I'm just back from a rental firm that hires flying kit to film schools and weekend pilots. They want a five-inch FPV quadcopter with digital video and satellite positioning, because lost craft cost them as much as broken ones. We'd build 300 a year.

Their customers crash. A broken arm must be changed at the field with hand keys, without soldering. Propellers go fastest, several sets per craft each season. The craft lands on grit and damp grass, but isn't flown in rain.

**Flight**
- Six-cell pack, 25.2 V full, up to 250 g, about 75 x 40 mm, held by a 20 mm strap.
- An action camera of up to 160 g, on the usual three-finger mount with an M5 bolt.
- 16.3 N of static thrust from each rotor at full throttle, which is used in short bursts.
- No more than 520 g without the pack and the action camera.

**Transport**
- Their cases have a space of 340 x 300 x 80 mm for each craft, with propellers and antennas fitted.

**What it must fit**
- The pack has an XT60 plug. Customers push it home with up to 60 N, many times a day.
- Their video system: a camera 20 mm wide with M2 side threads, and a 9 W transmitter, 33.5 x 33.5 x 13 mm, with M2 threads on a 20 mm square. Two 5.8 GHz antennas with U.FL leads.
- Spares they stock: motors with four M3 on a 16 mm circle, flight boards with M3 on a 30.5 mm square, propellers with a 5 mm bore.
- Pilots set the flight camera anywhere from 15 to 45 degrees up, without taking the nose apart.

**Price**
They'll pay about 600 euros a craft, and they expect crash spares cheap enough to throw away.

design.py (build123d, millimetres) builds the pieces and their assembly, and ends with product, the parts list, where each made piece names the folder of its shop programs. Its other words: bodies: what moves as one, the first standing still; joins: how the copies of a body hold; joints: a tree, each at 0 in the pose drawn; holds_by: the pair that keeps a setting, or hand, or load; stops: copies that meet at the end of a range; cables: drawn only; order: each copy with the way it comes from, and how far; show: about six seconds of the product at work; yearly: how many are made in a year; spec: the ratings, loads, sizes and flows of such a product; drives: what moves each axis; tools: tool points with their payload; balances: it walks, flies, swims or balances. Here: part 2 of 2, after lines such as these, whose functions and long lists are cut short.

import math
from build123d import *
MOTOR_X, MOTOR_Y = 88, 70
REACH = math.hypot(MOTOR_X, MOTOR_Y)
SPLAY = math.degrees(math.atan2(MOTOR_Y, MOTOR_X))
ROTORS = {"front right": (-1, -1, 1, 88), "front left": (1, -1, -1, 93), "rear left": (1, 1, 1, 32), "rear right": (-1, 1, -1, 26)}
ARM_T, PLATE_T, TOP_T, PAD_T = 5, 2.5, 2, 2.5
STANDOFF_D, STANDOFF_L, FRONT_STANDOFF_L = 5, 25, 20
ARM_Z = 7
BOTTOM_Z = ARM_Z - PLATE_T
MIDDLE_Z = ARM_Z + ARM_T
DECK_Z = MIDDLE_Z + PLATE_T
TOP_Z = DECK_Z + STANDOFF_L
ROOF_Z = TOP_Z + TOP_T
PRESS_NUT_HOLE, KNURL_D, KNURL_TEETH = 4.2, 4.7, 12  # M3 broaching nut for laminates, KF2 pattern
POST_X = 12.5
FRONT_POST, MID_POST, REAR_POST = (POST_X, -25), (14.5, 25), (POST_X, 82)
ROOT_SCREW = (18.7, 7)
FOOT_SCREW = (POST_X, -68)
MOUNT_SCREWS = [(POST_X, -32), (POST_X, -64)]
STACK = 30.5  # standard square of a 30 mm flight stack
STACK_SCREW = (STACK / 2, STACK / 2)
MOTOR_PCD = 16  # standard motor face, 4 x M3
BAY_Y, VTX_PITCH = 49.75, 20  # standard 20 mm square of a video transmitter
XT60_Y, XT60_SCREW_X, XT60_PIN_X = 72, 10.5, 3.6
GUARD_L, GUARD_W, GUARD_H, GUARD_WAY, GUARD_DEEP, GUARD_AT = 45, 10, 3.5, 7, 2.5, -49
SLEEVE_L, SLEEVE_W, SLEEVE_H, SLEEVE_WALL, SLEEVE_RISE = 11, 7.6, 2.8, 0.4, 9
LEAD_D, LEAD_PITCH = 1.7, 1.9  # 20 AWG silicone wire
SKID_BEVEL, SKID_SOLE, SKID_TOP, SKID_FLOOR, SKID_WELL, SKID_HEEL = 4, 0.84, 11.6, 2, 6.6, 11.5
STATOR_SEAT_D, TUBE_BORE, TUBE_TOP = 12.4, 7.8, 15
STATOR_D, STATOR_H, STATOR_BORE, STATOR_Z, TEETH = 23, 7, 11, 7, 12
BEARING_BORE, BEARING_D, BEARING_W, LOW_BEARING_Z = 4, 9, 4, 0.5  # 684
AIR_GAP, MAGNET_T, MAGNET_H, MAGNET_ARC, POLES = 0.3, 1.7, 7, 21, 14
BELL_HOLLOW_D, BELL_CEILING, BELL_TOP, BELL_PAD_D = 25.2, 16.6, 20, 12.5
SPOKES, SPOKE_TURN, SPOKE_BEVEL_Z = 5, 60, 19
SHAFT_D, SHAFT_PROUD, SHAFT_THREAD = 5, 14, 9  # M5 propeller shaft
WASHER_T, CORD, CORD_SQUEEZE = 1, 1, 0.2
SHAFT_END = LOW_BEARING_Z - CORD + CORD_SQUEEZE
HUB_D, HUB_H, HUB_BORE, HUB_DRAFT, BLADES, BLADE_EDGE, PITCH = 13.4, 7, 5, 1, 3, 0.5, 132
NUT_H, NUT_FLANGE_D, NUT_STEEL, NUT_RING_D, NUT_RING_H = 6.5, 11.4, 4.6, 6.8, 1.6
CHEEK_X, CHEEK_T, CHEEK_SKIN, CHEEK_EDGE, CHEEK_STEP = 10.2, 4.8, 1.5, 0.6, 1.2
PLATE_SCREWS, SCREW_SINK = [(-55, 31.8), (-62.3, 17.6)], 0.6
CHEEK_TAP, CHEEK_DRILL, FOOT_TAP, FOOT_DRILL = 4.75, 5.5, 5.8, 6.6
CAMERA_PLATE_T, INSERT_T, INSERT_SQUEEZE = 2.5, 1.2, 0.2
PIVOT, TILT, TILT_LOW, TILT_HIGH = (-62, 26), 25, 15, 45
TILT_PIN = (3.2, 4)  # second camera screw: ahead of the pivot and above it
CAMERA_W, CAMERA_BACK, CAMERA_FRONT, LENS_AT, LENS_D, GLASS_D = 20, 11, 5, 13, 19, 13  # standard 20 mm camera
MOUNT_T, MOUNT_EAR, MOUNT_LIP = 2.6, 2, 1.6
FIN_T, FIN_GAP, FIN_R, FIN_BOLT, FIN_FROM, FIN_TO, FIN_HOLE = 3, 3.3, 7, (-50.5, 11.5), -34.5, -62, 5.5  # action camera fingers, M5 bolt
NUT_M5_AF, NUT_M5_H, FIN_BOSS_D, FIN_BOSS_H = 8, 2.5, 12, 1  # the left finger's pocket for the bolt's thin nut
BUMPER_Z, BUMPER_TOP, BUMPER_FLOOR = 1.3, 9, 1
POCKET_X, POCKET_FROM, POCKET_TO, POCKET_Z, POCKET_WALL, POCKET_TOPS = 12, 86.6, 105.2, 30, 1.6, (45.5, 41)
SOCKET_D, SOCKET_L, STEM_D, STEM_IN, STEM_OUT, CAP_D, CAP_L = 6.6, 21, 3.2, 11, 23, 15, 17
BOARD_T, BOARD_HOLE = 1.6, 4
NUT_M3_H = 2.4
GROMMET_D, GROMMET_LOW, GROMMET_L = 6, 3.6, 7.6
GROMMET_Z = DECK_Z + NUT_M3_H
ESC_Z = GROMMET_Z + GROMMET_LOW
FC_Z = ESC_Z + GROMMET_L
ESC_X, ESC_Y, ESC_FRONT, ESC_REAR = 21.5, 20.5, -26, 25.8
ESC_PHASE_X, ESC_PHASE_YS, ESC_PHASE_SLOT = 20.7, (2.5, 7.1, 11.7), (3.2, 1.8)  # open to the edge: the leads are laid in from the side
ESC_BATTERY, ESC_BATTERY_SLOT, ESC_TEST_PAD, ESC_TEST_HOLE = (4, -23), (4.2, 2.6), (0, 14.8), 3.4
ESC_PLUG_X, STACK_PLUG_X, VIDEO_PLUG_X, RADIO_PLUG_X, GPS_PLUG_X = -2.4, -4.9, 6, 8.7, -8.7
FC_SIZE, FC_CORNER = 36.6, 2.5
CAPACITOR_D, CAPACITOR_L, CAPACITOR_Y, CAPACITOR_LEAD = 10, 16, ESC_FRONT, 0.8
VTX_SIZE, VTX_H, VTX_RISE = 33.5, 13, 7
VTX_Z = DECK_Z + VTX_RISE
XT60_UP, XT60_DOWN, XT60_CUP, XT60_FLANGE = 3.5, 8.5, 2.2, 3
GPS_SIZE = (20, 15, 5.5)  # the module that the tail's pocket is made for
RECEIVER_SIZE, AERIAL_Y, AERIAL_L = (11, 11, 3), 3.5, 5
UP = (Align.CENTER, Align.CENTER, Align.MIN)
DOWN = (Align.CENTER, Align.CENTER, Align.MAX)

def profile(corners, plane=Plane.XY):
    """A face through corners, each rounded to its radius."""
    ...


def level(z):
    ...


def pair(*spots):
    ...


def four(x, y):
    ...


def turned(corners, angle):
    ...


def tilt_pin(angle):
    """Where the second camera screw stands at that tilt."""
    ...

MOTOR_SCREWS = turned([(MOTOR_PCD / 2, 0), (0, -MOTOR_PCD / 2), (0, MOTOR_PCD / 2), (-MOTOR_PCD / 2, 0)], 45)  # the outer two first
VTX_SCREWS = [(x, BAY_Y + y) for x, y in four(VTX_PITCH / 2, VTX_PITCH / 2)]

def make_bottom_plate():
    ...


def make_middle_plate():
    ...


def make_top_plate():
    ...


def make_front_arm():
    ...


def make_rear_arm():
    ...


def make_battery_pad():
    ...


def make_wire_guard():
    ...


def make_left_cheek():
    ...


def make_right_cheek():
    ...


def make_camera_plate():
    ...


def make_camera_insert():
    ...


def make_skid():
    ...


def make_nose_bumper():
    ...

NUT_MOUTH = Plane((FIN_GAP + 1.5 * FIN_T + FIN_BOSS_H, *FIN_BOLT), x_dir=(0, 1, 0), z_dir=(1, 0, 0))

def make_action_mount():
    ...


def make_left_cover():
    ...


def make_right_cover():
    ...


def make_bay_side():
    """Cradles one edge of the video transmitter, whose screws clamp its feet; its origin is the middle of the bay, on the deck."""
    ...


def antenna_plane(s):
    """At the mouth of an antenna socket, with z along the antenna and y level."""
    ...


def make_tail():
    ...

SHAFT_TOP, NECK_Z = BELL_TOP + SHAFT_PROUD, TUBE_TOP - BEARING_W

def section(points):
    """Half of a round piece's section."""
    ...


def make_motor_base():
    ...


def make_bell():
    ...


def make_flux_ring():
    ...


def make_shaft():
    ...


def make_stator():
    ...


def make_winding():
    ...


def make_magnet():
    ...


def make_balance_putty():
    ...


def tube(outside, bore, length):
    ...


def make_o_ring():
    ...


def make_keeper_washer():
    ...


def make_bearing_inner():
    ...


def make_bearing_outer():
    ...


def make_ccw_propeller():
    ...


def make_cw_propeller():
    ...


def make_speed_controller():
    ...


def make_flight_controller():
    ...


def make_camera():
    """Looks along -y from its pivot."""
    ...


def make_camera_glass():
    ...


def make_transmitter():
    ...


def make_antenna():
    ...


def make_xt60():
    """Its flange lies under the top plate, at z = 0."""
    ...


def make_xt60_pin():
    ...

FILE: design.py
def make_capacitor():
    """Lies along -y, with its leads on the pads at z = 0."""
    with BuildPart() as capacitor:
        with BuildSketch(Plane.XZ), Locations((0, CAPACITOR_LEAD / 2)):
            Circle(CAPACITOR_D / 2)
        extrude(amount=CAPACITOR_L)
        fillet(capacitor.edges().filter_by(GeomType.CIRCLE), 0.8)
        with BuildSketch(Plane.XZ), Locations(*pair((2.5, CAPACITOR_LEAD / 2))):
            Circle(CAPACITOR_LEAD / 2)
        extrude(amount=-4)
    return capacitor.part


def make_gps():
    with BuildPart() as gps:
        Box(*GPS_SIZE[:2], 2.5, align=UP)
        with BuildSketch():
            RectangleRounded(13, 13, 1.5)
        extrude(amount=GPS_SIZE[2])
    return gps.part


def make_receiver():
    with BuildPart() as receiver:
        Box(*RECEIVER_SIZE, align=UP)
        fillet(receiver.edges().filter_by(Axis.Z), 1)
        with Locations((0, AERIAL_Y)):
            Box(3, 3, AERIAL_L, align=DOWN)
    return receiver.part


def make_lead_sleeve():
    with BuildPart() as sleeve:
        with BuildSketch(Plane.YZ):
            RectangleRounded(SLEEVE_W, SLEEVE_H, 1)
            RectangleRounded(SLEEVE_W - 2 * SLEEVE_WALL, SLEEVE_H - 2 * SLEEVE_WALL, 0.6, mode=Mode.SUBTRACT)
        extrude(amount=SLEEVE_L)
    return sleeve.part


def make_grommet():
    r, neck, top = GROMMET_D / 2, BOARD_HOLE / 2, GROMMET_LOW + BOARD_T
    with BuildPart() as grommet:
        revolve(section([(1.5, 0), (r, 0), (r, GROMMET_LOW), (neck, GROMMET_LOW), (neck, top), (r - 0.3, top), (r - 0.6, GROMMET_L), (1.5, GROMMET_L)]), Axis.Z)
    return grommet.part


# ---------------------------------------------------------------- standard parts
def screw(d, length, head, key, socket):
    """head: the head's outline from the underside's rim to the middle of its top."""
    with BuildPart() as part:
        revolve(profile([(0, -length, 0), (0.38 * d, -length, 0), (d / 2, 0.12 * d - length, 0), (d / 2, 0, 0), *head], Plane.XZ), Axis.Z)
        with BuildSketch(level(head[-1][1])):
            RegularPolygon(key / 2, 6, major_radius=False)
        extrude(amount=-socket, mode=Mode.SUBTRACT)
    return part.part


def button_screw(d, length):
    r, high, key = {2: (1.75, 1.2, 1.3), 2.5: (2.35, 1.4, 1.5), 3: (2.85, 1.65, 2)}[d]
    return screw(d, length, [(r, 0, 0), (r, 0.15 * high, 0), (0.8 * r, 0.75 * high, 0.7 * r), (0.43 * r, high, 0), (0, high, 0)], key, 0.65 * high)


def cap_screw(d, length):
    r, key = {2: (1.9, 1.5), 3: (2.75, 2.5)}[d]
    return screw(d, length, [(r, 0, 0), (r, d, 0.1 * d), (0, d, 0)], key, 0.55 * d)


def m3_nut(collar=0.0):
    with BuildPart() as nut:
        with BuildSketch():
            RegularPolygon(2.75, 6, major_radius=False)
        extrude(amount=NUT_M3_H)
        if collar:
            Cylinder(2.55, NUT_M3_H + collar, align=UP)
        Hole(1.5)
    return nut.part


def make_mount_nut():
    r = NUT_M5_AF / 2
    with BuildPart() as nut:
        with BuildSketch():
            RegularPolygon(r, 6, major_radius=False)
        extrude(amount=NUT_M5_H)
        revolve(section([(2.5, 0), (r, 0), (r + 0.7, 0.55), (r + 0.7, NUT_M5_H - 0.55), (r, NUT_M5_H), (2.5, NUT_M5_H)]), Axis.Z, mode=Mode.INTERSECT)
    return nut.part


def make_press_nut():
    with BuildPart() as nut:
        Cylinder(2.8, 1.5, align=UP)
        with BuildSketch():
            Circle(PRESS_NUT_HOLE / 2)
            with PolarLocations(KNURL_D / 2 - 0.4, KNURL_TEETH):
                RegularPolygon(0.4, 3)
        extrude(amount=-1.5)
        Hole(1.5)
    return nut.part


def make_prop_nut():
    r, lip, top = NUT_FLANGE_D / 2, NUT_RING_D / 2 - 0.3, NUT_STEEL + NUT_RING_H
    with BuildPart() as nut:
        with BuildSketch():
            RegularPolygon(4, 6, major_radius=False)
        extrude(amount=NUT_STEEL)
        revolve(profile([(0, 0, 0), (r, 0, 0), (r, 0.8, 0.3), (3.9, 1.6, 0), (3.9, NUT_H, 0.6), (lip, NUT_H, 0), (lip, top, 0), (NUT_RING_D / 2, top, 0), (NUT_RING_D / 2, NUT_STEEL, 0), (0, NUT_STEEL, 0)], Plane.XZ), Axis.Z)
        Hole(SHAFT_D / 2)
    return nut.part


# ---------------------------------------------------------------- places
def arm_end(sx, sy, z):
    """On a motor's axis, with x pointing out along its arm."""
    return Location((sx * MOTOR_X, sy * MOTOR_Y, z), (0, 0, math.degrees(math.atan2(sy * MOTOR_Y, sx * MOTOR_X))))


def arm_place(sx, sy):
    """One arm serves both sides: it is turned over."""
    return arm_end(sx, sy, ARM_Z) if sx == sy else arm_end(sx, sy, MIDDLE_Z) * Rot(180, 0, 0)


def from_above(spots, z):
    return [Location((x, y, z)) for x, y in spots]


def from_below(spots, z):
    return [Location((x, y, z), (180, 0, 0)) for x, y in spots]


def from_sides(spots, x):
    return [Location((s * x, y, z), (0, s * 90, 0)) for s in (1, -1) for y, z in spots]


ARM_ENDS = [arm_end(sx, sy, MIDDLE_Z) for sx, sy, _, _ in ROTORS.values()]
ROTOR_PLACES = [Location((sx * MOTOR_X, sy * MOTOR_Y, MIDDLE_Z), (0, 0, heading)) for sx, sy, _, heading in ROTORS.values()]
BEARING_PLACES = [end * Pos(0, 0, z) for end in ARM_ENDS for z in (LOW_BEARING_Z, TUBE_TOP - BEARING_W)]
SLEEVE_PLACES = [Pos(GUARD_AT + GUARD_L / 2 + 0.3, 0, SLEEVE_H / 2), Pos(GUARD_AT - GUARD_L / 2 - 0.4, 0, SLEEVE_H / 2) * Rot(0, SLEEVE_RISE, 180)]
CAMERA_PLACE = Location((0, *PIVOT), (-TILT, 0, 0))
CAMERA_PLATE_X = CAMERA_W / 2 + INSERT_T - INSERT_SQUEEZE
GPS_AT = (0, (POCKET_FROM + POCKET_TO) / 2, POCKET_Z + POCKET_WALL)
RECEIVER_AT = (*GPS_AT[:2], GPS_AT[2] - RECEIVER_SIZE[2])

if __name__ == "__main__":
    front_arm, rear_arm, guard, sleeve, skid, bay_side = make_front_arm(), make_rear_arm(), make_wire_guard(), make_lead_sleeve(), make_skid(), make_bay_side()
    base, stator, winding, bell, ring, shaft, magnet = make_motor_base(), make_stator(), make_winding(), make_bell(), make_flux_ring(), make_shaft(), make_magnet()
    inner, outer, o_ring, putty, ccw, cw = make_bearing_inner(), make_bearing_outer(), make_o_ring(), make_balance_putty(), make_ccw_propeller(), make_cw_propeller()
    camera_plate, camera_insert, antenna, xt60_pin, grommet = make_camera_plate(), make_camera_insert(), make_antenna(), make_xt60_pin(), make_grommet()
    standoff, front_standoff = tube(STANDOFF_D, 3, STANDOFF_L), tube(STANDOFF_D, 3, FRONT_STANDOFF_L)
    press_nut, stack_nut, lock_nut, prop_nut = make_press_nut(), m3_nut(), m3_nut(1.6), make_prop_nut()
    nut_ring, washer = tube(NUT_RING_D, SHAFT_D, NUT_RING_H), make_keeper_washer()
    mount_screw, frame_screw, root_screw, post_screw = (button_screw(3, n) for n in (6, 8, 12, 16))
    motor_screw, skid_screw, stack_screw = (cap_screw(3, n) for n in (8, 10, 25))
    keeper_screw, camera_screw, transmitter_screw = (cap_screw(2, n) for n in (5, 6, 12))
    plate_screw, xt60_screw = button_screw(2, 3), button_screw(2.5, 5)
    assembly = Compound(children=[
        Location((0, 0, BOTTOM_Z)) * make_bottom_plate(),  # Bottom plate-1
        Location((0, 0, MIDDLE_Z)) * make_middle_plate(),  # Middle plate-1
        Location((0, 0, TOP_Z)) * make_top_plate(),  # Top plate-1
        Location((0, 0, ROOF_Z)) * make_battery_pad(),  # Battery pad-1
        *[arm_place(sx, -1) * front_arm for sx in (-1, 1)],  # Front arm
        *[arm_place(sx, 1) * rear_arm for sx in (1, -1)],  # Rear arm
        *[end * Pos(GUARD_AT, 0, 0) * guard for end in ARM_ENDS],  # Wire guard
        *[end * place * sleeve for end in ARM_ENDS for place in SLEEVE_PLACES],  # Lead sleeve
        *[end * Pos(0, 0, -MIDDLE_Z) * skid for end in ARM_ENDS],  # Skid
        *[place * press_nut for place in from_above(four(*ROOT_SCREW), DECK_Z)],  # Press nut
        *[place * root_screw for place in from_below(four(*ROOT_SCREW), BOTTOM_Z)],  # Root screw
        *[place * post_screw for place in from_below(pair(FRONT_POST, MID_POST), BOTTOM_Z)],  # Post screw
        *[place * front_standoff for place in from_above(pair(FRONT_POST), DECK_Z)],  # Front standoff
        *[place * standoff for place in from_above(pair(MID_POST, REAR_POST), DECK_Z)],  # Standoff
        *[place * frame_screw for place in from_below(pair(REAR_POST), MIDDLE_Z) + from_above(pair(MID_POST, REAR_POST), ROOF_Z)],  # Frame screw
        *[place * root_screw for place in from_above(pair(FRONT_POST), ROOF_Z)],  # Root screw
        *[end * base for end in ARM_ENDS],  # Motor base
        *[end * stator for end in ARM_ENDS],  # Stator
        *[end * winding for end in ARM_ENDS],  # Winding
        *[place * outer for place in BEARING_PLACES],  # Bearing outer ring
        *[place * inner for place in BEARING_PLACES],  # Bearing inner ring
        *[place * Rot(0, 0, SPOKE_TURN) * bell for place in ROTOR_PLACES],  # Bell
        *[place * ring for place in ROTOR_PLACES],  # Flux ring
        *[place * Rot(0, 0, SPOKE_TURN + k * 360 / POLES - MAGNET_ARC / 2) * magnet for place in ROTOR_PLACES for k in range(POLES)],  # Magnet
        *[place * putty for place in ROTOR_PLACES],  # Balance putty
        *[place * shaft for place in ROTOR_PLACES],  # Shaft
        *[place * Pos(0, 0, (LOW_BEARING_Z + SHAFT_END) / 2) * o_ring for place in ROTOR_PLACES],  # O-ring
        *[place * Pos(0, 0, SHAFT_END - WASHER_T) * washer for place in ROTOR_PLACES],  # Keeper washer
        *[place * Location((0, 0, SHAFT_END - WASHER_T), (180, 0, 0)) * keeper_screw for place in ROTOR_PLACES],  # Keeper screw
        *[place * Pos(0, 0, BELL_TOP) * ccw for place in ROTOR_PLACES[::2]],  # CCW propeller
        *[place * Pos(0, 0, BELL_TOP) * cw for place in ROTOR_PLACES[1::2]],  # CW propeller
        *[place * Pos(0, 0, BELL_TOP + HUB_H) * prop_nut for place in ROTOR_PLACES],  # Prop nut
        *[place * Pos(0, 0, BELL_TOP + HUB_H + NUT_STEEL) * nut_ring for place in ROTOR_PLACES],  # Prop nut ring
        *[end * place * motor_screw for end in ARM_ENDS for place in from_below(MOTOR_SCREWS[2:], -ARM_T)],  # Motor screw
        *[end * place * skid_screw for end in ARM_ENDS for place in from_below(MOTOR_SCREWS[:2], -ARM_T - SKID_FLOOR)],  # Skid screw
        *[place * stack_screw for place in from_below(four(*STACK_SCREW), MIDDLE_Z)],  # Stack screw
        *[place * stack_nut for place in from_above(four(*STACK_SCREW), DECK_Z)],  # Stack nut
        *[place * grommet for z in (GROMMET_Z, GROMMET_Z + GROMMET_L) for place in from_above(four(*STACK_SCREW), z)],  # Grommet
        *[place * lock_nut for place in from_above(four(*STACK_SCREW), GROMMET_Z + 2 * GROMMET_L)],  # Lock nut
        Location((0, 0, ESC_Z)) * make_speed_controller(),  # Speed controller-1
        Location((0, CAPACITOR_Y, ESC_Z + BOARD_T)) * make_capacitor(),  # Capacitor-1
        Location((0, 0, FC_Z)) * make_flight_controller(),  # Flight controller-1
        Location((0, BAY_Y, VTX_Z)) * make_transmitter(),  # Video transmitter-1
        *[place * transmitter_screw for place in from_below(VTX_SCREWS, MIDDLE_Z)],  # Transmitter screw
        *[Location((0, BAY_Y, DECK_Z), (0, 0, turn)) * bay_side for turn in (0, 180)],  # Bay side
        Location(RECEIVER_AT) * make_receiver(),  # Receiver-1
        Location() * make_left_cover(),  # Left cover-1
        Location() * make_right_cover(),  # Right cover-1
        Location() * make_tail(),  # Tail-1
        Location(GPS_AT) * make_gps(),  # GPS module-1
        *[antenna_plane(s).location * antenna for s in (1, -1)],  # Antenna
        Location((0, XT60_Y, TOP_Z)) * make_xt60(),  # XT60 housing-1
        *[place * xt60_pin for place in from_above(pair((XT60_PIN_X, XT60_Y)), TOP_Z)],  # XT60 pin
        *[place * xt60_screw for place in from_above(pair((XT60_SCREW_X, XT60_Y)), ROOF_Z)],  # XT60 screw
        Location((CHEEK_X, 0, 0)) * make_left_cheek(),  # Left cheek-1
        Location((-CHEEK_X, 0, 0)) * make_right_cheek(),  # Right cheek-1
        *[Location((x, 0, 0)) * camera_plate for x in (CAMERA_PLATE_X, -CAMERA_PLATE_X - CAMERA_PLATE_T)],  # Camera plate
        *[Location((x, 0, 0)) * camera_insert for x in (CAMERA_W / 2, -CAMERA_W / 2 - INSERT_T)],  # Camera insert
        *[place * plate_screw for place in from_sides(PLATE_SCREWS, CHEEK_X + CHEEK_T - SCREW_SINK)],  # Plate screw
        CAMERA_PLACE * make_camera(),  # Camera-1
        CAMERA_PLACE * make_camera_glass(),  # Camera glass-1
        *[place * camera_screw for place in from_sides([PIVOT, tilt_pin(TILT)], CAMERA_PLATE_X + CAMERA_PLATE_T)],  # Camera screw
        Location() * make_nose_bumper(),  # Nose bumper-1
        *[place * frame_screw for place in from_below(pair(FOOT_SCREW), BOTTOM_Z - BUMPER_FLOOR)],  # Frame screw
        Location((0, 0, ROOF_Z)) * make_action_mount(),  # Action mount-1
        Pos(0, 0, ROOF_Z) * NUT_MOUTH.offset(-NUT_M5_H).location * make_mount_nut(),  # Mount nut-1
        *[place * mount_screw for place in from_above(pair(*MOUNT_SCREWS), ROOF_Z + MOUNT_EAR)],  # Mount screw
    ])


# ---------------------------------------------------------------- product
def copies(name, first, last=None):
    return [f"{name}-{k}" for k in range(first, (last or first) + 1)]


def made(name, material, finish, **more):
    return {name: {"folder": name.lower().replace(" ", "_"), "material": material, "finish": finish, **more}}


def bought(name, what, finish, **more):
    return {name: {"bought": what, "finish": finish, **more}}


def thread(d, start, end, male=False):
    return {"male": male, "d": d, "pitch": {2: 0.4, 2.5: 0.45, 3: 0.5, 5: 0.8}[d], "from": list(start), "to": list(end)}


def put(what, way, travel):
    return {"put": what, "from": list(way), "travel": travel}


ABOVE, BELOW, LEFT, RIGHT = (0, 0, 1), (0, 0, -1), (1, 0, 0), (-1, 0, 0)
CARBON = "phenolic laminate"
PRINTED = "PA12"
CARBON_BLACK, GREEN, CLEAR_GREEN = "#232325 plastic", "#74ea0c plastic", "#5ee800 clear plastic"
BLACK_ANODISED, GREY_ANODISED = "#1c1c1e anodised aluminium", "#636b73 anodised aluminium"
STATOR_UNIT, CAMERA_UNIT = "wound brushless stator 2307, 12 slots, 1950 rpm/V, 25 V 40 A", "4K digital FPV camera, 20 mm"
NUT_UNIT, XT60_UNIT = "flanged nylon-insert nut M5", "XT60 panel plug, 60 A"


def magnets(k):
    return copies("Magnet", (k - 1) * POLES + 1, k * POLES)


def propeller_of(k):
    return f"{'CCW' if k % 2 else 'CW'} propeller-{(k + 1) // 2}"


def arm_of(k):
    return f"Front arm-{k}" if k < 3 else f"Rear arm-{k - 2}"


def rotor_body(k):
    return [*(f"{n}-{k}" for n in ("Bell", "Flux ring", "Balance putty", "Shaft", "O-ring", "Keeper washer", "Keeper screw", "Prop nut", "Prop nut ring")),
            *magnets(k), *copies("Bearing inner ring", 2 * k - 1, 2 * k), propeller_of(k)]


def motor_joins(k):
    return [[f"Stator-{k}", f"Motor base-{k}", "glue"], [f"Shaft-{k}", f"Bell-{k}", "press"], [f"Flux ring-{k}", f"Bell-{k}", "press"],
            *([m, f"Flux ring-{k}", "glue"] for m in [*magnets(k), f"Balance putty-{k}"]), *([b, f"Motor base-{k}", "press"] for b in copies("Bearing outer ring", 2 * k - 1, 2 * k)),
            *([s, f"Motor base-{k}", "glue"] for name in ("Motor screw", "Skid screw") for s in copies(name, 2 * k - 1, 2 * k)),
            [f"Bearing inner ring-{2 * k}", f"Shaft-{k}", "press"], [f"Keeper screw-{k}", f"Shaft-{k}", "glue"], [f"Wire guard-{k}", arm_of(k), "glue"]]


def motor_steps(k):
    # When the magnets' epoxy has set, the rotor is spun on its journal and balanced with putty to G6.3, 0.04 g mm.
    # Its shaft is pressed into the upper bearing while a tube anvil, through the empty lower seat, backs the inner ring.
    # The lower bearing then slides over the journal and is pressed home by its outer ring, with the base held by its foot
    return [{"group": f"rotor {k}", "steps": [{"put": [f"Bell-{k}"]}, put([f"Shaft-{k}"], BELOW, 24), put([f"Flux ring-{k}"], BELOW, 18), put(magnets(k), BELOW, 16),
                                              put([f"Balance putty-{k}"], BELOW, 8)]},
            {"group": f"motor {k}", "steps": [
                {"put": [f"Motor base-{k}"]},
                put([f"Bearing outer ring-{2 * k}", f"Bearing inner ring-{2 * k}"], ABOVE, 8),
                put([f"Stator-{k}", f"Winding-{k}"], ABOVE, 14), put([f"@rotor {k}"], ABOVE, 20),
                put([f"Bearing outer ring-{2 * k - 1}", f"Bearing inner ring-{2 * k - 1}"], BELOW, 8),
                put([f"O-ring-{k}"], BELOW, 4), put([f"Keeper washer-{k}"], BELOW, 6), put([f"Keeper screw-{k}"], BELOW, 8)]},
            put([f"@motor {k}"], ABOVE, 20)]


def wire(d, colour, *points):
    """A cable through (place, direction) pairs; a third item names a body other than the frame."""
    return {"d": d, "finish": f"{colour} rubber", "through": [[p[2] if len(p) > 2 else "frame", [round(v, 2) for v in p[0]], [round(v, 3) for v in p[1]]] for p in points]}


# each phase's lead under the speed controller: a place that it passes, and its slopes in x and z there and at the pad
LEAD_RISES = [((21.6, 10.2, 16.3), (-0.1, 0.25), (-0.15, 0.9)), ((20.2, 12.6, 16.7), (-0.1, 0.35), (0.1, 0.9)), ((19.5, 16.2, 17), (-0.15, 0.6), (0.35, 0.7))]


def motor_lead(sx, sy, k):
    """From the winding through sleeves and guard, over the deck's edge, to its notch in the speed controller's edge, where it is soldered from above."""
    w, z, slope = (k - 1) * LEAD_PITCH, MIDDLE_Z + SLEEVE_H / 2, math.tan(math.radians(SLEEVE_RISE))
    start = GUARD_AT - GUARD_L / 2

    def along(x, height, rise=0.0):
        (a, b), (c, d) = turned([(x + REACH, w), (-1, 0)], SPLAY)
        return (sx * a, sy * b, height), (sx * c, sy * d, rise)

    (x, y, height), *ways = LEAD_RISES[k]
    passing, ending = ((sx * inward, -sy, rise) for inward, rise in ways)
    return wire(LEAD_D, "black", along(-8.4, MIDDLE_Z + 5.2, -1.2), along(-15.5, z), along(start + 1, z), along(start - 12, z + 11.6 * slope, slope),
                ((sx * x, sy * y, height), passing), ((sx * ESC_PHASE_X, sy * ESC_PHASE_YS[k], ESC_Z - 0.6), ending))

def battery_lead(s, colour):
    """From the XT60, in a slack wave under the transmitter, to the speed controller's front tab."""
    top, z = TOP_Z - XT60_DOWN - XT60_CUP, DECK_Z + 2
    r, bend = top - z, [(math.cos(a), math.sin(a)) for a in map(math.radians, (0, 30, 60, 90))]
    return wire(4, colour, *(((s * XT60_PIN_X, XT60_Y - r + r * c, top - r * n), (0, -n, -c)) for c, n in bend),
                *(((s * 2.4 + sway, y, z), (0, -1, 0)) for sway, y in ((2, 46), (-2, 29), (1.5, 12))), ((s * XT60_PIN_X, -10, z), (0, -1, 0)), ((s * ESC_BATTERY[0], ESC_BATTERY[1], ESC_Z - 1.6), (0, -1, 0.4)))


def antenna_lead(s, z):
    mouth = antenna_plane(s)
    way = tuple(-mouth.z_dir)
    return wire(1.1, "black", (tuple(mouth.from_local_coords((0, 0, -STEM_IN))), way), (tuple(mouth.from_local_coords((0, 0, -SOCKET_L))), way),
                ((1 - 0.6 * s, 96, 18.3 + 0.6 * s), (0.1, -1, 0.1)), ((3 - 0.6 * s, 82, z - 2), (0.3, -1, 0.15)), ((9.5, BAY_Y + VTX_SIZE / 2, z), (0, -1, 0)))


def tail_lead(x, colour, end):
    """From a socket under the flight controller, over the transmitter and past the XT60, to a module in the tail."""
    s, over = math.copysign(1, x), VTX_Z + VTX_H + 1
    return wire(1.4, colour, ((x, FC_SIZE / 2, FC_Z - 1.5), (0, 1, 0)), ((x, 32, over), (0, 1, 0)), ((s * 9.3, 73, over), (0, 1, 0)), ((s * 4.6, 79.5, over - 1), (-s, 0.7, -0.3)), (end, (0, 1, 0)))


THRUST, PLUGGING = 16.3, 60  # newtons from one propeller at full throttle, and from the hand that plugs the battery in
CAMERA_PORT = CAMERA_PLACE * Pos(7, CAMERA_BACK, 5)

product = {
    "name": "Five-inch carbon FPV quadcopter with GPS",
    "yearly": 300,
    "pieces": {
        **made("Bottom plate", CARBON, CARBON_BLACK), **made("Middle plate", "FR4", CARBON_BLACK), **made("Top plate", "FR4", CARBON_BLACK),
        **made("Front arm", CARBON, CARBON_BLACK), **made("Rear arm", CARBON, CARBON_BLACK), **made("Wire guard", CARBON, "#454548 plastic"),
        **made("Battery pad", "rubber", "#303032 rubber"),
        **made("Left cheek", "aluminium 7075-T6", GREY_ANODISED, threads=[*(thread(3, (POST_X - CHEEK_X, y, ROOF_Z), (POST_X - CHEEK_X, y, ROOF_Z - CHEEK_TAP)) for _, y in MOUNT_SCREWS), thread(3, (POST_X - CHEEK_X, FOOT_SCREW[1], ARM_Z), (POST_X - CHEEK_X, FOOT_SCREW[1], ARM_Z + FOOT_TAP))]),
        **made("Right cheek", "aluminium 7075-T6", GREY_ANODISED),
        **made("Camera plate", "aluminium 6061-T6", "#2c2a2b anodised aluminium"), **made("Camera insert", "silicone", "black rubber"),
        **made("Skid", PRINTED, GREEN), **made("Nose bumper", PRINTED, GREEN), **made("Action mount", PRINTED, GREEN), **made("Left cover", PRINTED, GREEN),
        **made("Right cover", PRINTED, GREEN), **made("Bay side", PRINTED, GREEN), **made("Tail", PRINTED, GREEN),
        **made("Motor base", "aluminium 7075-T6", BLACK_ANODISED), **made("Bell", "aluminium 7075-T6", BLACK_ANODISED),
        **made("Flux ring", "mild steel S235", "blackened steel"), **made("Keeper washer", "brass C360", "brass"),
        **made("Shaft", "stainless steel 420", "stainless steel", threads=[thread(SHAFT_D, (0, 0, SHAFT_TOP), (0, 0, SHAFT_TOP - SHAFT_THREAD), male=True)]),
        **made("CCW propeller", "PC", CLEAR_GREEN), **made("CW propeller", "PC", CLEAR_GREEN),
        **made("Speed controller", "FR4", "black plastic"), **made("Flight controller", "FR4", "black plastic"),
        **bought("Stator", STATOR_UNIT, "#2d3b2f paint", material="electrical steel M270-35A", grams=8.5),
        **bought("Winding", STATOR_UNIT, "copper", material="copper", grams=6),
        **bought("Magnet", "N52SH arc magnet 7 x 4.6 x 1.7", "nickel", grams=0.41),
        "Bearing outer ring": {"bought": "BEARING 684"}, "Bearing inner ring": {"bought": "BEARING 684"},
        **bought("Balance putty", "two-part epoxy balancing putty", "#2f62c8 plastic", grams=0.01),
        "Keeper screw": {"bought": "ISO4762 M2x5"}, "O-ring": {"bought": "ORING 4x1", "material": "rubber NBR"},
        **bought("Prop nut", NUT_UNIT, "blackened steel", grams=1.6, threads=[thread(SHAFT_D, (0, 0, 0), (0, 0, NUT_STEEL))]),
        **bought("Prop nut ring", NUT_UNIT, "#d5dbe0 plastic", material="PA6", grams=0.03),
        **bought("Motor screw", "ISO4762 M3x8", "stainless steel"), **bought("Skid screw", "ISO4762 M3x10", "blackened steel"),
        **bought("Root screw", "ISO7380 M3x12", "stainless steel"), **bought("Post screw", "ISO7380 M3x16", "stainless steel"),
        **bought("Frame screw", "ISO7380 M3x8", "stainless steel"),
        **bought("Mount screw", "ISO7380 M3x6", "stainless steel"), **bought("XT60 screw", "ISO7380 M2.5x5", "stainless steel"),
        **bought("Stack screw", "socket head screw M3 x 25, threaded to the head", "blackened steel", grams=1.4, threads=[thread(3, (0, 0, 0), (0, 0, -25), male=True)]),
        **bought("Transmitter screw", "ISO4762 M2x12", "blackened steel"),
        **bought("Camera screw", "socket head screw M2 x 6 with nylon thread lock patch", "blackened steel", grams=0.25, threads=[thread(2, (0, 0, 0), (0, 0, -6), male=True)]),
        **bought("Plate screw", "button head socket screw M2 x 3", "stainless steel", grams=0.12, threads=[thread(2, (0, 0, 0), (0, 0, -3), male=True)]),
        **bought("Press nut", "knurled broaching nut KF2-M3", "zinc steel", grams=0.3, threads=[thread(3, (0, 0, -1.5), (0, 0, 1.5))]),
        "Stack nut": {"bought": "ISO4032 M3"}, "Lock nut": {"bought": "ISO10511 M3"}, "Mount nut": {"bought": "ISO4035 M5"},
        **bought("Standoff", "round aluminium standoff M3 x 25", BLACK_ANODISED, material="aluminium 6061-T6", grams=0.9, threads=[thread(3, (0, 0, 0), (0, 0, STANDOFF_L))]),
        **bought("Front standoff", "round aluminium standoff M3 x 20", BLACK_ANODISED, material="aluminium 6061-T6", grams=0.7, threads=[thread(3, (0, 0, 0), (0, 0, FRONT_STANDOFF_L))]),
        **bought("Grommet", "silicone stack grommet M3", "red rubber", material="silicone", grams=0.15),
        **bought("Lead sleeve", "heat-shrink sleeve, 6 mm", "#3a3a3d rubber", material="rubber", grams=0.1),
        **bought("Capacitor", "electrolytic capacitor 680 uF 35 V, low ESR", "#1c1c20 plastic", grams=2.4),
        **bought("Camera", CAMERA_UNIT, "#2e2e30 plastic", grams=12,
                 threads=[thread(2, (s * CAMERA_W / 2, y, z), (s * (CAMERA_W / 2 - 3.5), y, z)) for s in (1, -1) for y, z in ((0, 0), (-TILT_PIN[0], TILT_PIN[1]))]),
        **bought("Camera glass", CAMERA_UNIT, "#141a18 plastic", material="glass", grams=0.5),
        **bought("Video transmitter", "digital video transmitter 5.8 GHz, 7.4 to 26.4 V 9 W", "#46484c paint", grams=20,
                 threads=[thread(2, (x, y, 0), (x, y, 4)) for x, y in four(VTX_PITCH / 2, VTX_PITCH / 2)]),
        **bought("Antenna", "5.8 GHz capped antenna with U.FL lead", "#1e1e20 plastic", grams=3),
        **bought("GPS module", "M10 GPS module with ceramic patch, 5 V 0.2 W", "#b9a58a plastic", grams=4),
        **bought("Receiver", "2.4 GHz radio receiver with ceramic antenna, 5 V 0.5 W", "#303034 plastic", grams=1.2),
        **bought("XT60 housing", XT60_UNIT, "#ffb412 plastic", material="PA6", grams=2.2, threads=[thread(2.5, (x, 0, 0), (x, 0, -3)) for x, _ in pair((XT60_SCREW_X, 0))]),
        **bought("XT60 pin", XT60_UNIT, "gold", material="brass C360", grams=1),
    },
    "bodies": {"frame": ["Bottom plate-1"], **{f"{name} rotor": rotor_body(k) for k, name in enumerate(ROTORS, 1)},
               "camera": ["Camera-1", "Camera glass-1", *copies("Camera screw", 1, 4)]},
    "joins": [*(j for k in range(1, 5) for j in motor_joins(k)), *([n, "Middle plate-1", "press"] for n in copies("Press nut", 1, 4)),
              ["Battery pad-1", "Top plate-1", "glue"], *(["Capacitor-1", "Speed controller-1", how] for how in ("solder", "glue")), ["Receiver-1", "Tail-1", "glue"],
              ["GPS module-1", "Tail-1", "glue"], *([a, "Tail-1", "press"] for a in copies("Antenna", 1, 2) + copies("Standoff", 3, 4)), ["Mount nut-1", "Action mount-1", "press"],
              *([f"{post}-{k}", cover, "press"] for k, cover in ((1, "Left cover-1"), (2, "Right cover-1")) for post in ("Front standoff", "Standoff"))],
    "joints": [*({"name": name, "type": "hinge", "on": "frame", "moves": f"{name} rotor", "at": [sx * MOTOR_X, sy * MOTOR_Y, MIDDLE_Z + STATOR_Z], "axis": [0, 0, hand]}
                 for name, (sx, sy, hand, _) in ROTORS.items()),
               {"name": "camera tilt", "type": "hinge", "on": "frame", "moves": "camera", "at": [0, *PIVOT], "axis": [-1, 0, 0],
                "range": [TILT_LOW - TILT, TILT_HIGH - TILT], "holds_by": ["Camera insert-1", "Camera-1"]}],
    "stops": [{"joint": "camera tilt", "at": end - TILT, "between": ["Camera screw-2", "Camera plate-1"]} for end in (TILT_LOW, TILT_HIGH)],
    # 1950 rpm/V is 4.9 N mm an ampere: rated at 20 A, peak at full throttle's 40 A; 29,600 rpm under load
    "drives": [{"joint": name, "by": [f"Stator-{k}", f"Flux ring-{k}"], "rated": 0.098, "peak": 0.196, "speed": 29600 * 6, "brake": False} for k, name in enumerate(ROTORS, 1)],
    "tools": [{"on": "Action mount-1", "at": [0, FIN_BOLT[0], ROOF_Z + FIN_BOLT[1]], "payload_kg": 0.16},
              {"on": "Battery pad-1", "at": [0, 10, ROOF_Z + PAD_T], "payload_kg": 0.25}],  # the pilot's action camera, and battery with its straps
    "balances": True,
    # Rails
    #   VBAT, 22.2 V (25.2 full): the pilot's 6S pack > XT60 > two 12 AWG leads > speed controller and capacitor. Such a craft has no fuse.
    #   At rated torque the four motors take 59 A from the pack (20 A each at 0.73 duty): the board's planes bear that lasting, as the XT60 does.
    #   Full throttle takes 160 A, which empties a 1.3 Ah pack in half a minute.
    #   9 V, 1 A as its tracks and plug allow: 2 A converter on the flight controller > video transmitter, which feeds the camera.
    #   5 V, 1 A likewise: 2 A converter on the flight controller > receiver, GPS, and the 3.3 V regulator of processor, gyro and barometer.
    # Loads
    #   Each motor, 40 A peak: one bridge of the speed controller > three 20 AWG leads. It brakes electrically and senses position by back-EMF.
    #   Two transistors of 1.2 milliohm conduct in each bridge: 3.8 W on the board at 20 A, 15 W at 40 A, half as much again when hot.
    #   Eight-way stack lead: VBAT, ground, current, a spare way and four motor signals.
    #   Transmitter: six-way lead. Camera: coaxial bundle from the transmitter. Antennas: two U.FL leads. Receiver and GPS: a four-way serial lead each.
    # Stop: the radio's disarm switch, or loss of its signal, shuts off all four bridges; pulling the XT60 isolates the craft.
    "cables": [
        *(motor_lead(sx, sy, k) for sx, sy, _, _ in ROTORS.values() for k in range(3)),
        battery_lead(1, "#c8241c"), battery_lead(-1, "black"), antenna_lead(1, VTX_Z + 2), antenna_lead(-1, VTX_Z + 4),
        wire(0.8, "white", ((ESC_PLUG_X, ESC_REAR, ESC_Z + BOARD_T + 1.5), (0, 1, 0)), ((ESC_PLUG_X - 0.5, ESC_REAR + 4, (ESC_Z + FC_Z) / 2 + BOARD_T + 1.5), (-0.1, 0, 1)),
             ((STACK_PLUG_X + 1.5, ESC_REAR, FC_Z + BOARD_T + 1.5), (-0.2, -1, 0)), ((STACK_PLUG_X, FC_SIZE / 2, FC_Z + BOARD_T + 1.5), (0, -1, 0))),
        wire(1.6, "grey", ((VIDEO_PLUG_X, FC_SIZE / 2, FC_Z + BOARD_T + 1.5), (0, 1, 0)), ((VIDEO_PLUG_X, BAY_Y - VTX_SIZE / 2, FC_Z - 2), (0, 1, 0))),
        tail_lead(RADIO_PLUG_X, "yellow", (1.5, RECEIVER_AT[1] - RECEIVER_SIZE[1] / 2, RECEIVER_AT[2] + 1.5)),
        tail_lead(GPS_PLUG_X, "orange", (-1.5, GPS_AT[1] - GPS_SIZE[1] / 2, GPS_AT[2] + 1.3)),
        wire(2, "black", (tuple(CAMERA_PORT.position), (0, math.cos(math.radians(TILT)), -math.sin(math.radians(TILT))), "camera"), ((7, -29, 29), (-0.1, 1, 0.9)), ((1, -13, 36.5), (-0.1, 1, 0)),
             ((4, 16, 36.5), (0, 1, 0)), ((4, BAY_Y - VTX_SIZE / 2, 31), (0, 1, 0))),
    ],
    "order": [
        # The post screws stand up through the bottom plate as dowels for arms and deck, and each standoff is spun onto its screw
        {"put": ["Bottom plate-1"]}, put(copies("Post screw", 1, 4), BELOW, 20), put(copies("Front arm", 1, 2), ABOVE, 16), put(copies("Rear arm", 1, 2), ABOVE, 16),
        {"group": "deck", "steps": [{"put": ["Middle plate-1"]}, put(copies("Press nut", 1, 4), ABOVE, 6), put(copies("Stack screw", 1, 4), BELOW, 28), put(copies("Stack nut", 1, 4), ABOVE, 26),
                                    put(copies("Frame screw", 1, 2), BELOW, 10), put(copies("Standoff", 3, 4), ABOVE, 8)]},
        put(["@deck"], ABOVE, 14), put(copies("Root screw", 1, 4), BELOW, 15), put(copies("Front standoff", 1, 2) + copies("Standoff", 1, 2), ABOVE, 10),
        *(step for k in range(1, 5) for step in motor_steps(k)),
        put(copies("Motor screw", 1, 8), BELOW, 12), put(copies("Skid", 1, 4), BELOW, 10), put(copies("Skid screw", 1, 8), BELOW, 18),
        put(copies("Lead sleeve", 1, 8), ABOVE, 10), put(copies("Wire guard", 1, 4), ABOVE, 10),  # the sleeves come shrunk on the motor leads
        # The battery leads, with the XT60 on their far ends, are soldered to the board on the bench; the transmitter is lowered over them
        {"group": "power board", "steps": [{"put": ["Speed controller-1"]}, put(copies("Grommet", 1, 4), BELOW, 8), put(["Capacitor-1"], ABOVE, 10)]},
        put(["@power board"], ABOVE, 26),
        {"group": "control board", "steps": [{"put": ["Flight controller-1"]}, put(copies("Grommet", 5, 8), BELOW, 8)]},
        put(["@control board"], ABOVE, 18), put(copies("Lock nut", 1, 4), ABOVE, 10),
        {"group": "video", "steps": [{"put": ["Video transmitter-1"]}, put(["Bay side-1"], LEFT, 10), put(["Bay side-2"], RIGHT, 10)]},
        put(["@video"], ABOVE, 30), put(copies("Transmitter screw", 1, 4), BELOW, 16),
        put(["Left cover-1", "Right cover-1"], ABOVE, 28),
        {"group": "tail", "steps": [{"put": ["Tail-1"]}, put(["Receiver-1"], ABOVE, 24), put(["GPS module-1"], ABOVE, 16), *(put([f"Antenna-{k}"], antenna_plane(s).z_dir, 14) for k, s in ((1, 1), (2, -1)))]},
        put(["@tail"], ABOVE, 28),
        {"group": "cage", "steps": [
            {"put": ["Camera-1", "Camera glass-1"]},
            *(step for k, cheek, way in ((1, "Left cheek-1", LEFT), (2, "Right cheek-1", RIGHT)) for step in (
                put([f"Camera insert-{k}"], way, 6), put([f"Camera plate-{k}"], way, 6), put(copies("Camera screw", 2 * k - 1, 2 * k), way, 10),
                put([cheek], way, 10), put(copies("Plate screw", 2 * k - 1, 2 * k), way, 6)))]},
        put(["@cage"], ABOVE, 36), put(["Nose bumper-1"], BELOW, 10), put(copies("Frame screw", 7, 8), BELOW, 14),
        # The XT60 is turned up on its leads, and the lid comes down over it; with its two screws out, the lid lifts off again
        put(["XT60 housing-1", *copies("XT60 pin", 1, 2)], ABOVE, 20), {"group": "lid", "steps": [{"put": ["Top plate-1"]}, put(["Battery pad-1"], ABOVE, 6)]},
        put(["@lid"], ABOVE, 20), put(copies("XT60 screw", 1, 2), ABOVE, 8), put(copies("Frame screw", 3, 6) + copies("Root screw", 5, 6), ABOVE, 15),
        {"group": "mount", "steps": [{"put": ["Action mount-1"]}, put(["Mount nut-1"], LEFT, 6)]},
        put(["@mount"], ABOVE, 8), put(copies("Mount screw", 1, 4), ABOVE, 10),
        put([propeller_of(k) for k in range(1, 5)], ABOVE, 16),
        *(put([f"Prop nut-{k}", f"Prop nut ring-{k}"], ABOVE, 10) for k in range(1, 5)),
    ],
    "show": [
        {"move": {"camera tilt": TILT_HIGH - TILT}, "seconds": 0.8}, {"move": {"camera tilt": TILT_LOW - TILT}, "seconds": 0.8},
        {"move": {"camera tilt": 0, **{name: 360 for name in ROTORS}}, "seconds": 1.4},
        {"move": {name: 3240 for name in ROTORS}, "seconds": 3.5, "steady": True},
    ],
    "spec": {"grams": 465, "volts": 25.2, "mates": [["Front arm-1", f"PCD {MOTOR_PCD}"], ["Middle plate-1", f"holes {STACK}"]],
             "loads": [{"on": arm_of(k), "newtons": THRUST, "way": list(ABOVE), "at": [MOTOR_X, sy * MOTOR_Y, MIDDLE_Z]} for k, sy in ((2, -1), (3, 1))]
             + [{"on": "XT60 housing-1", "newtons": PLUGGING, "way": list(BELOW), "at": [0, XT60_Y, TOP_Z]}]},
}
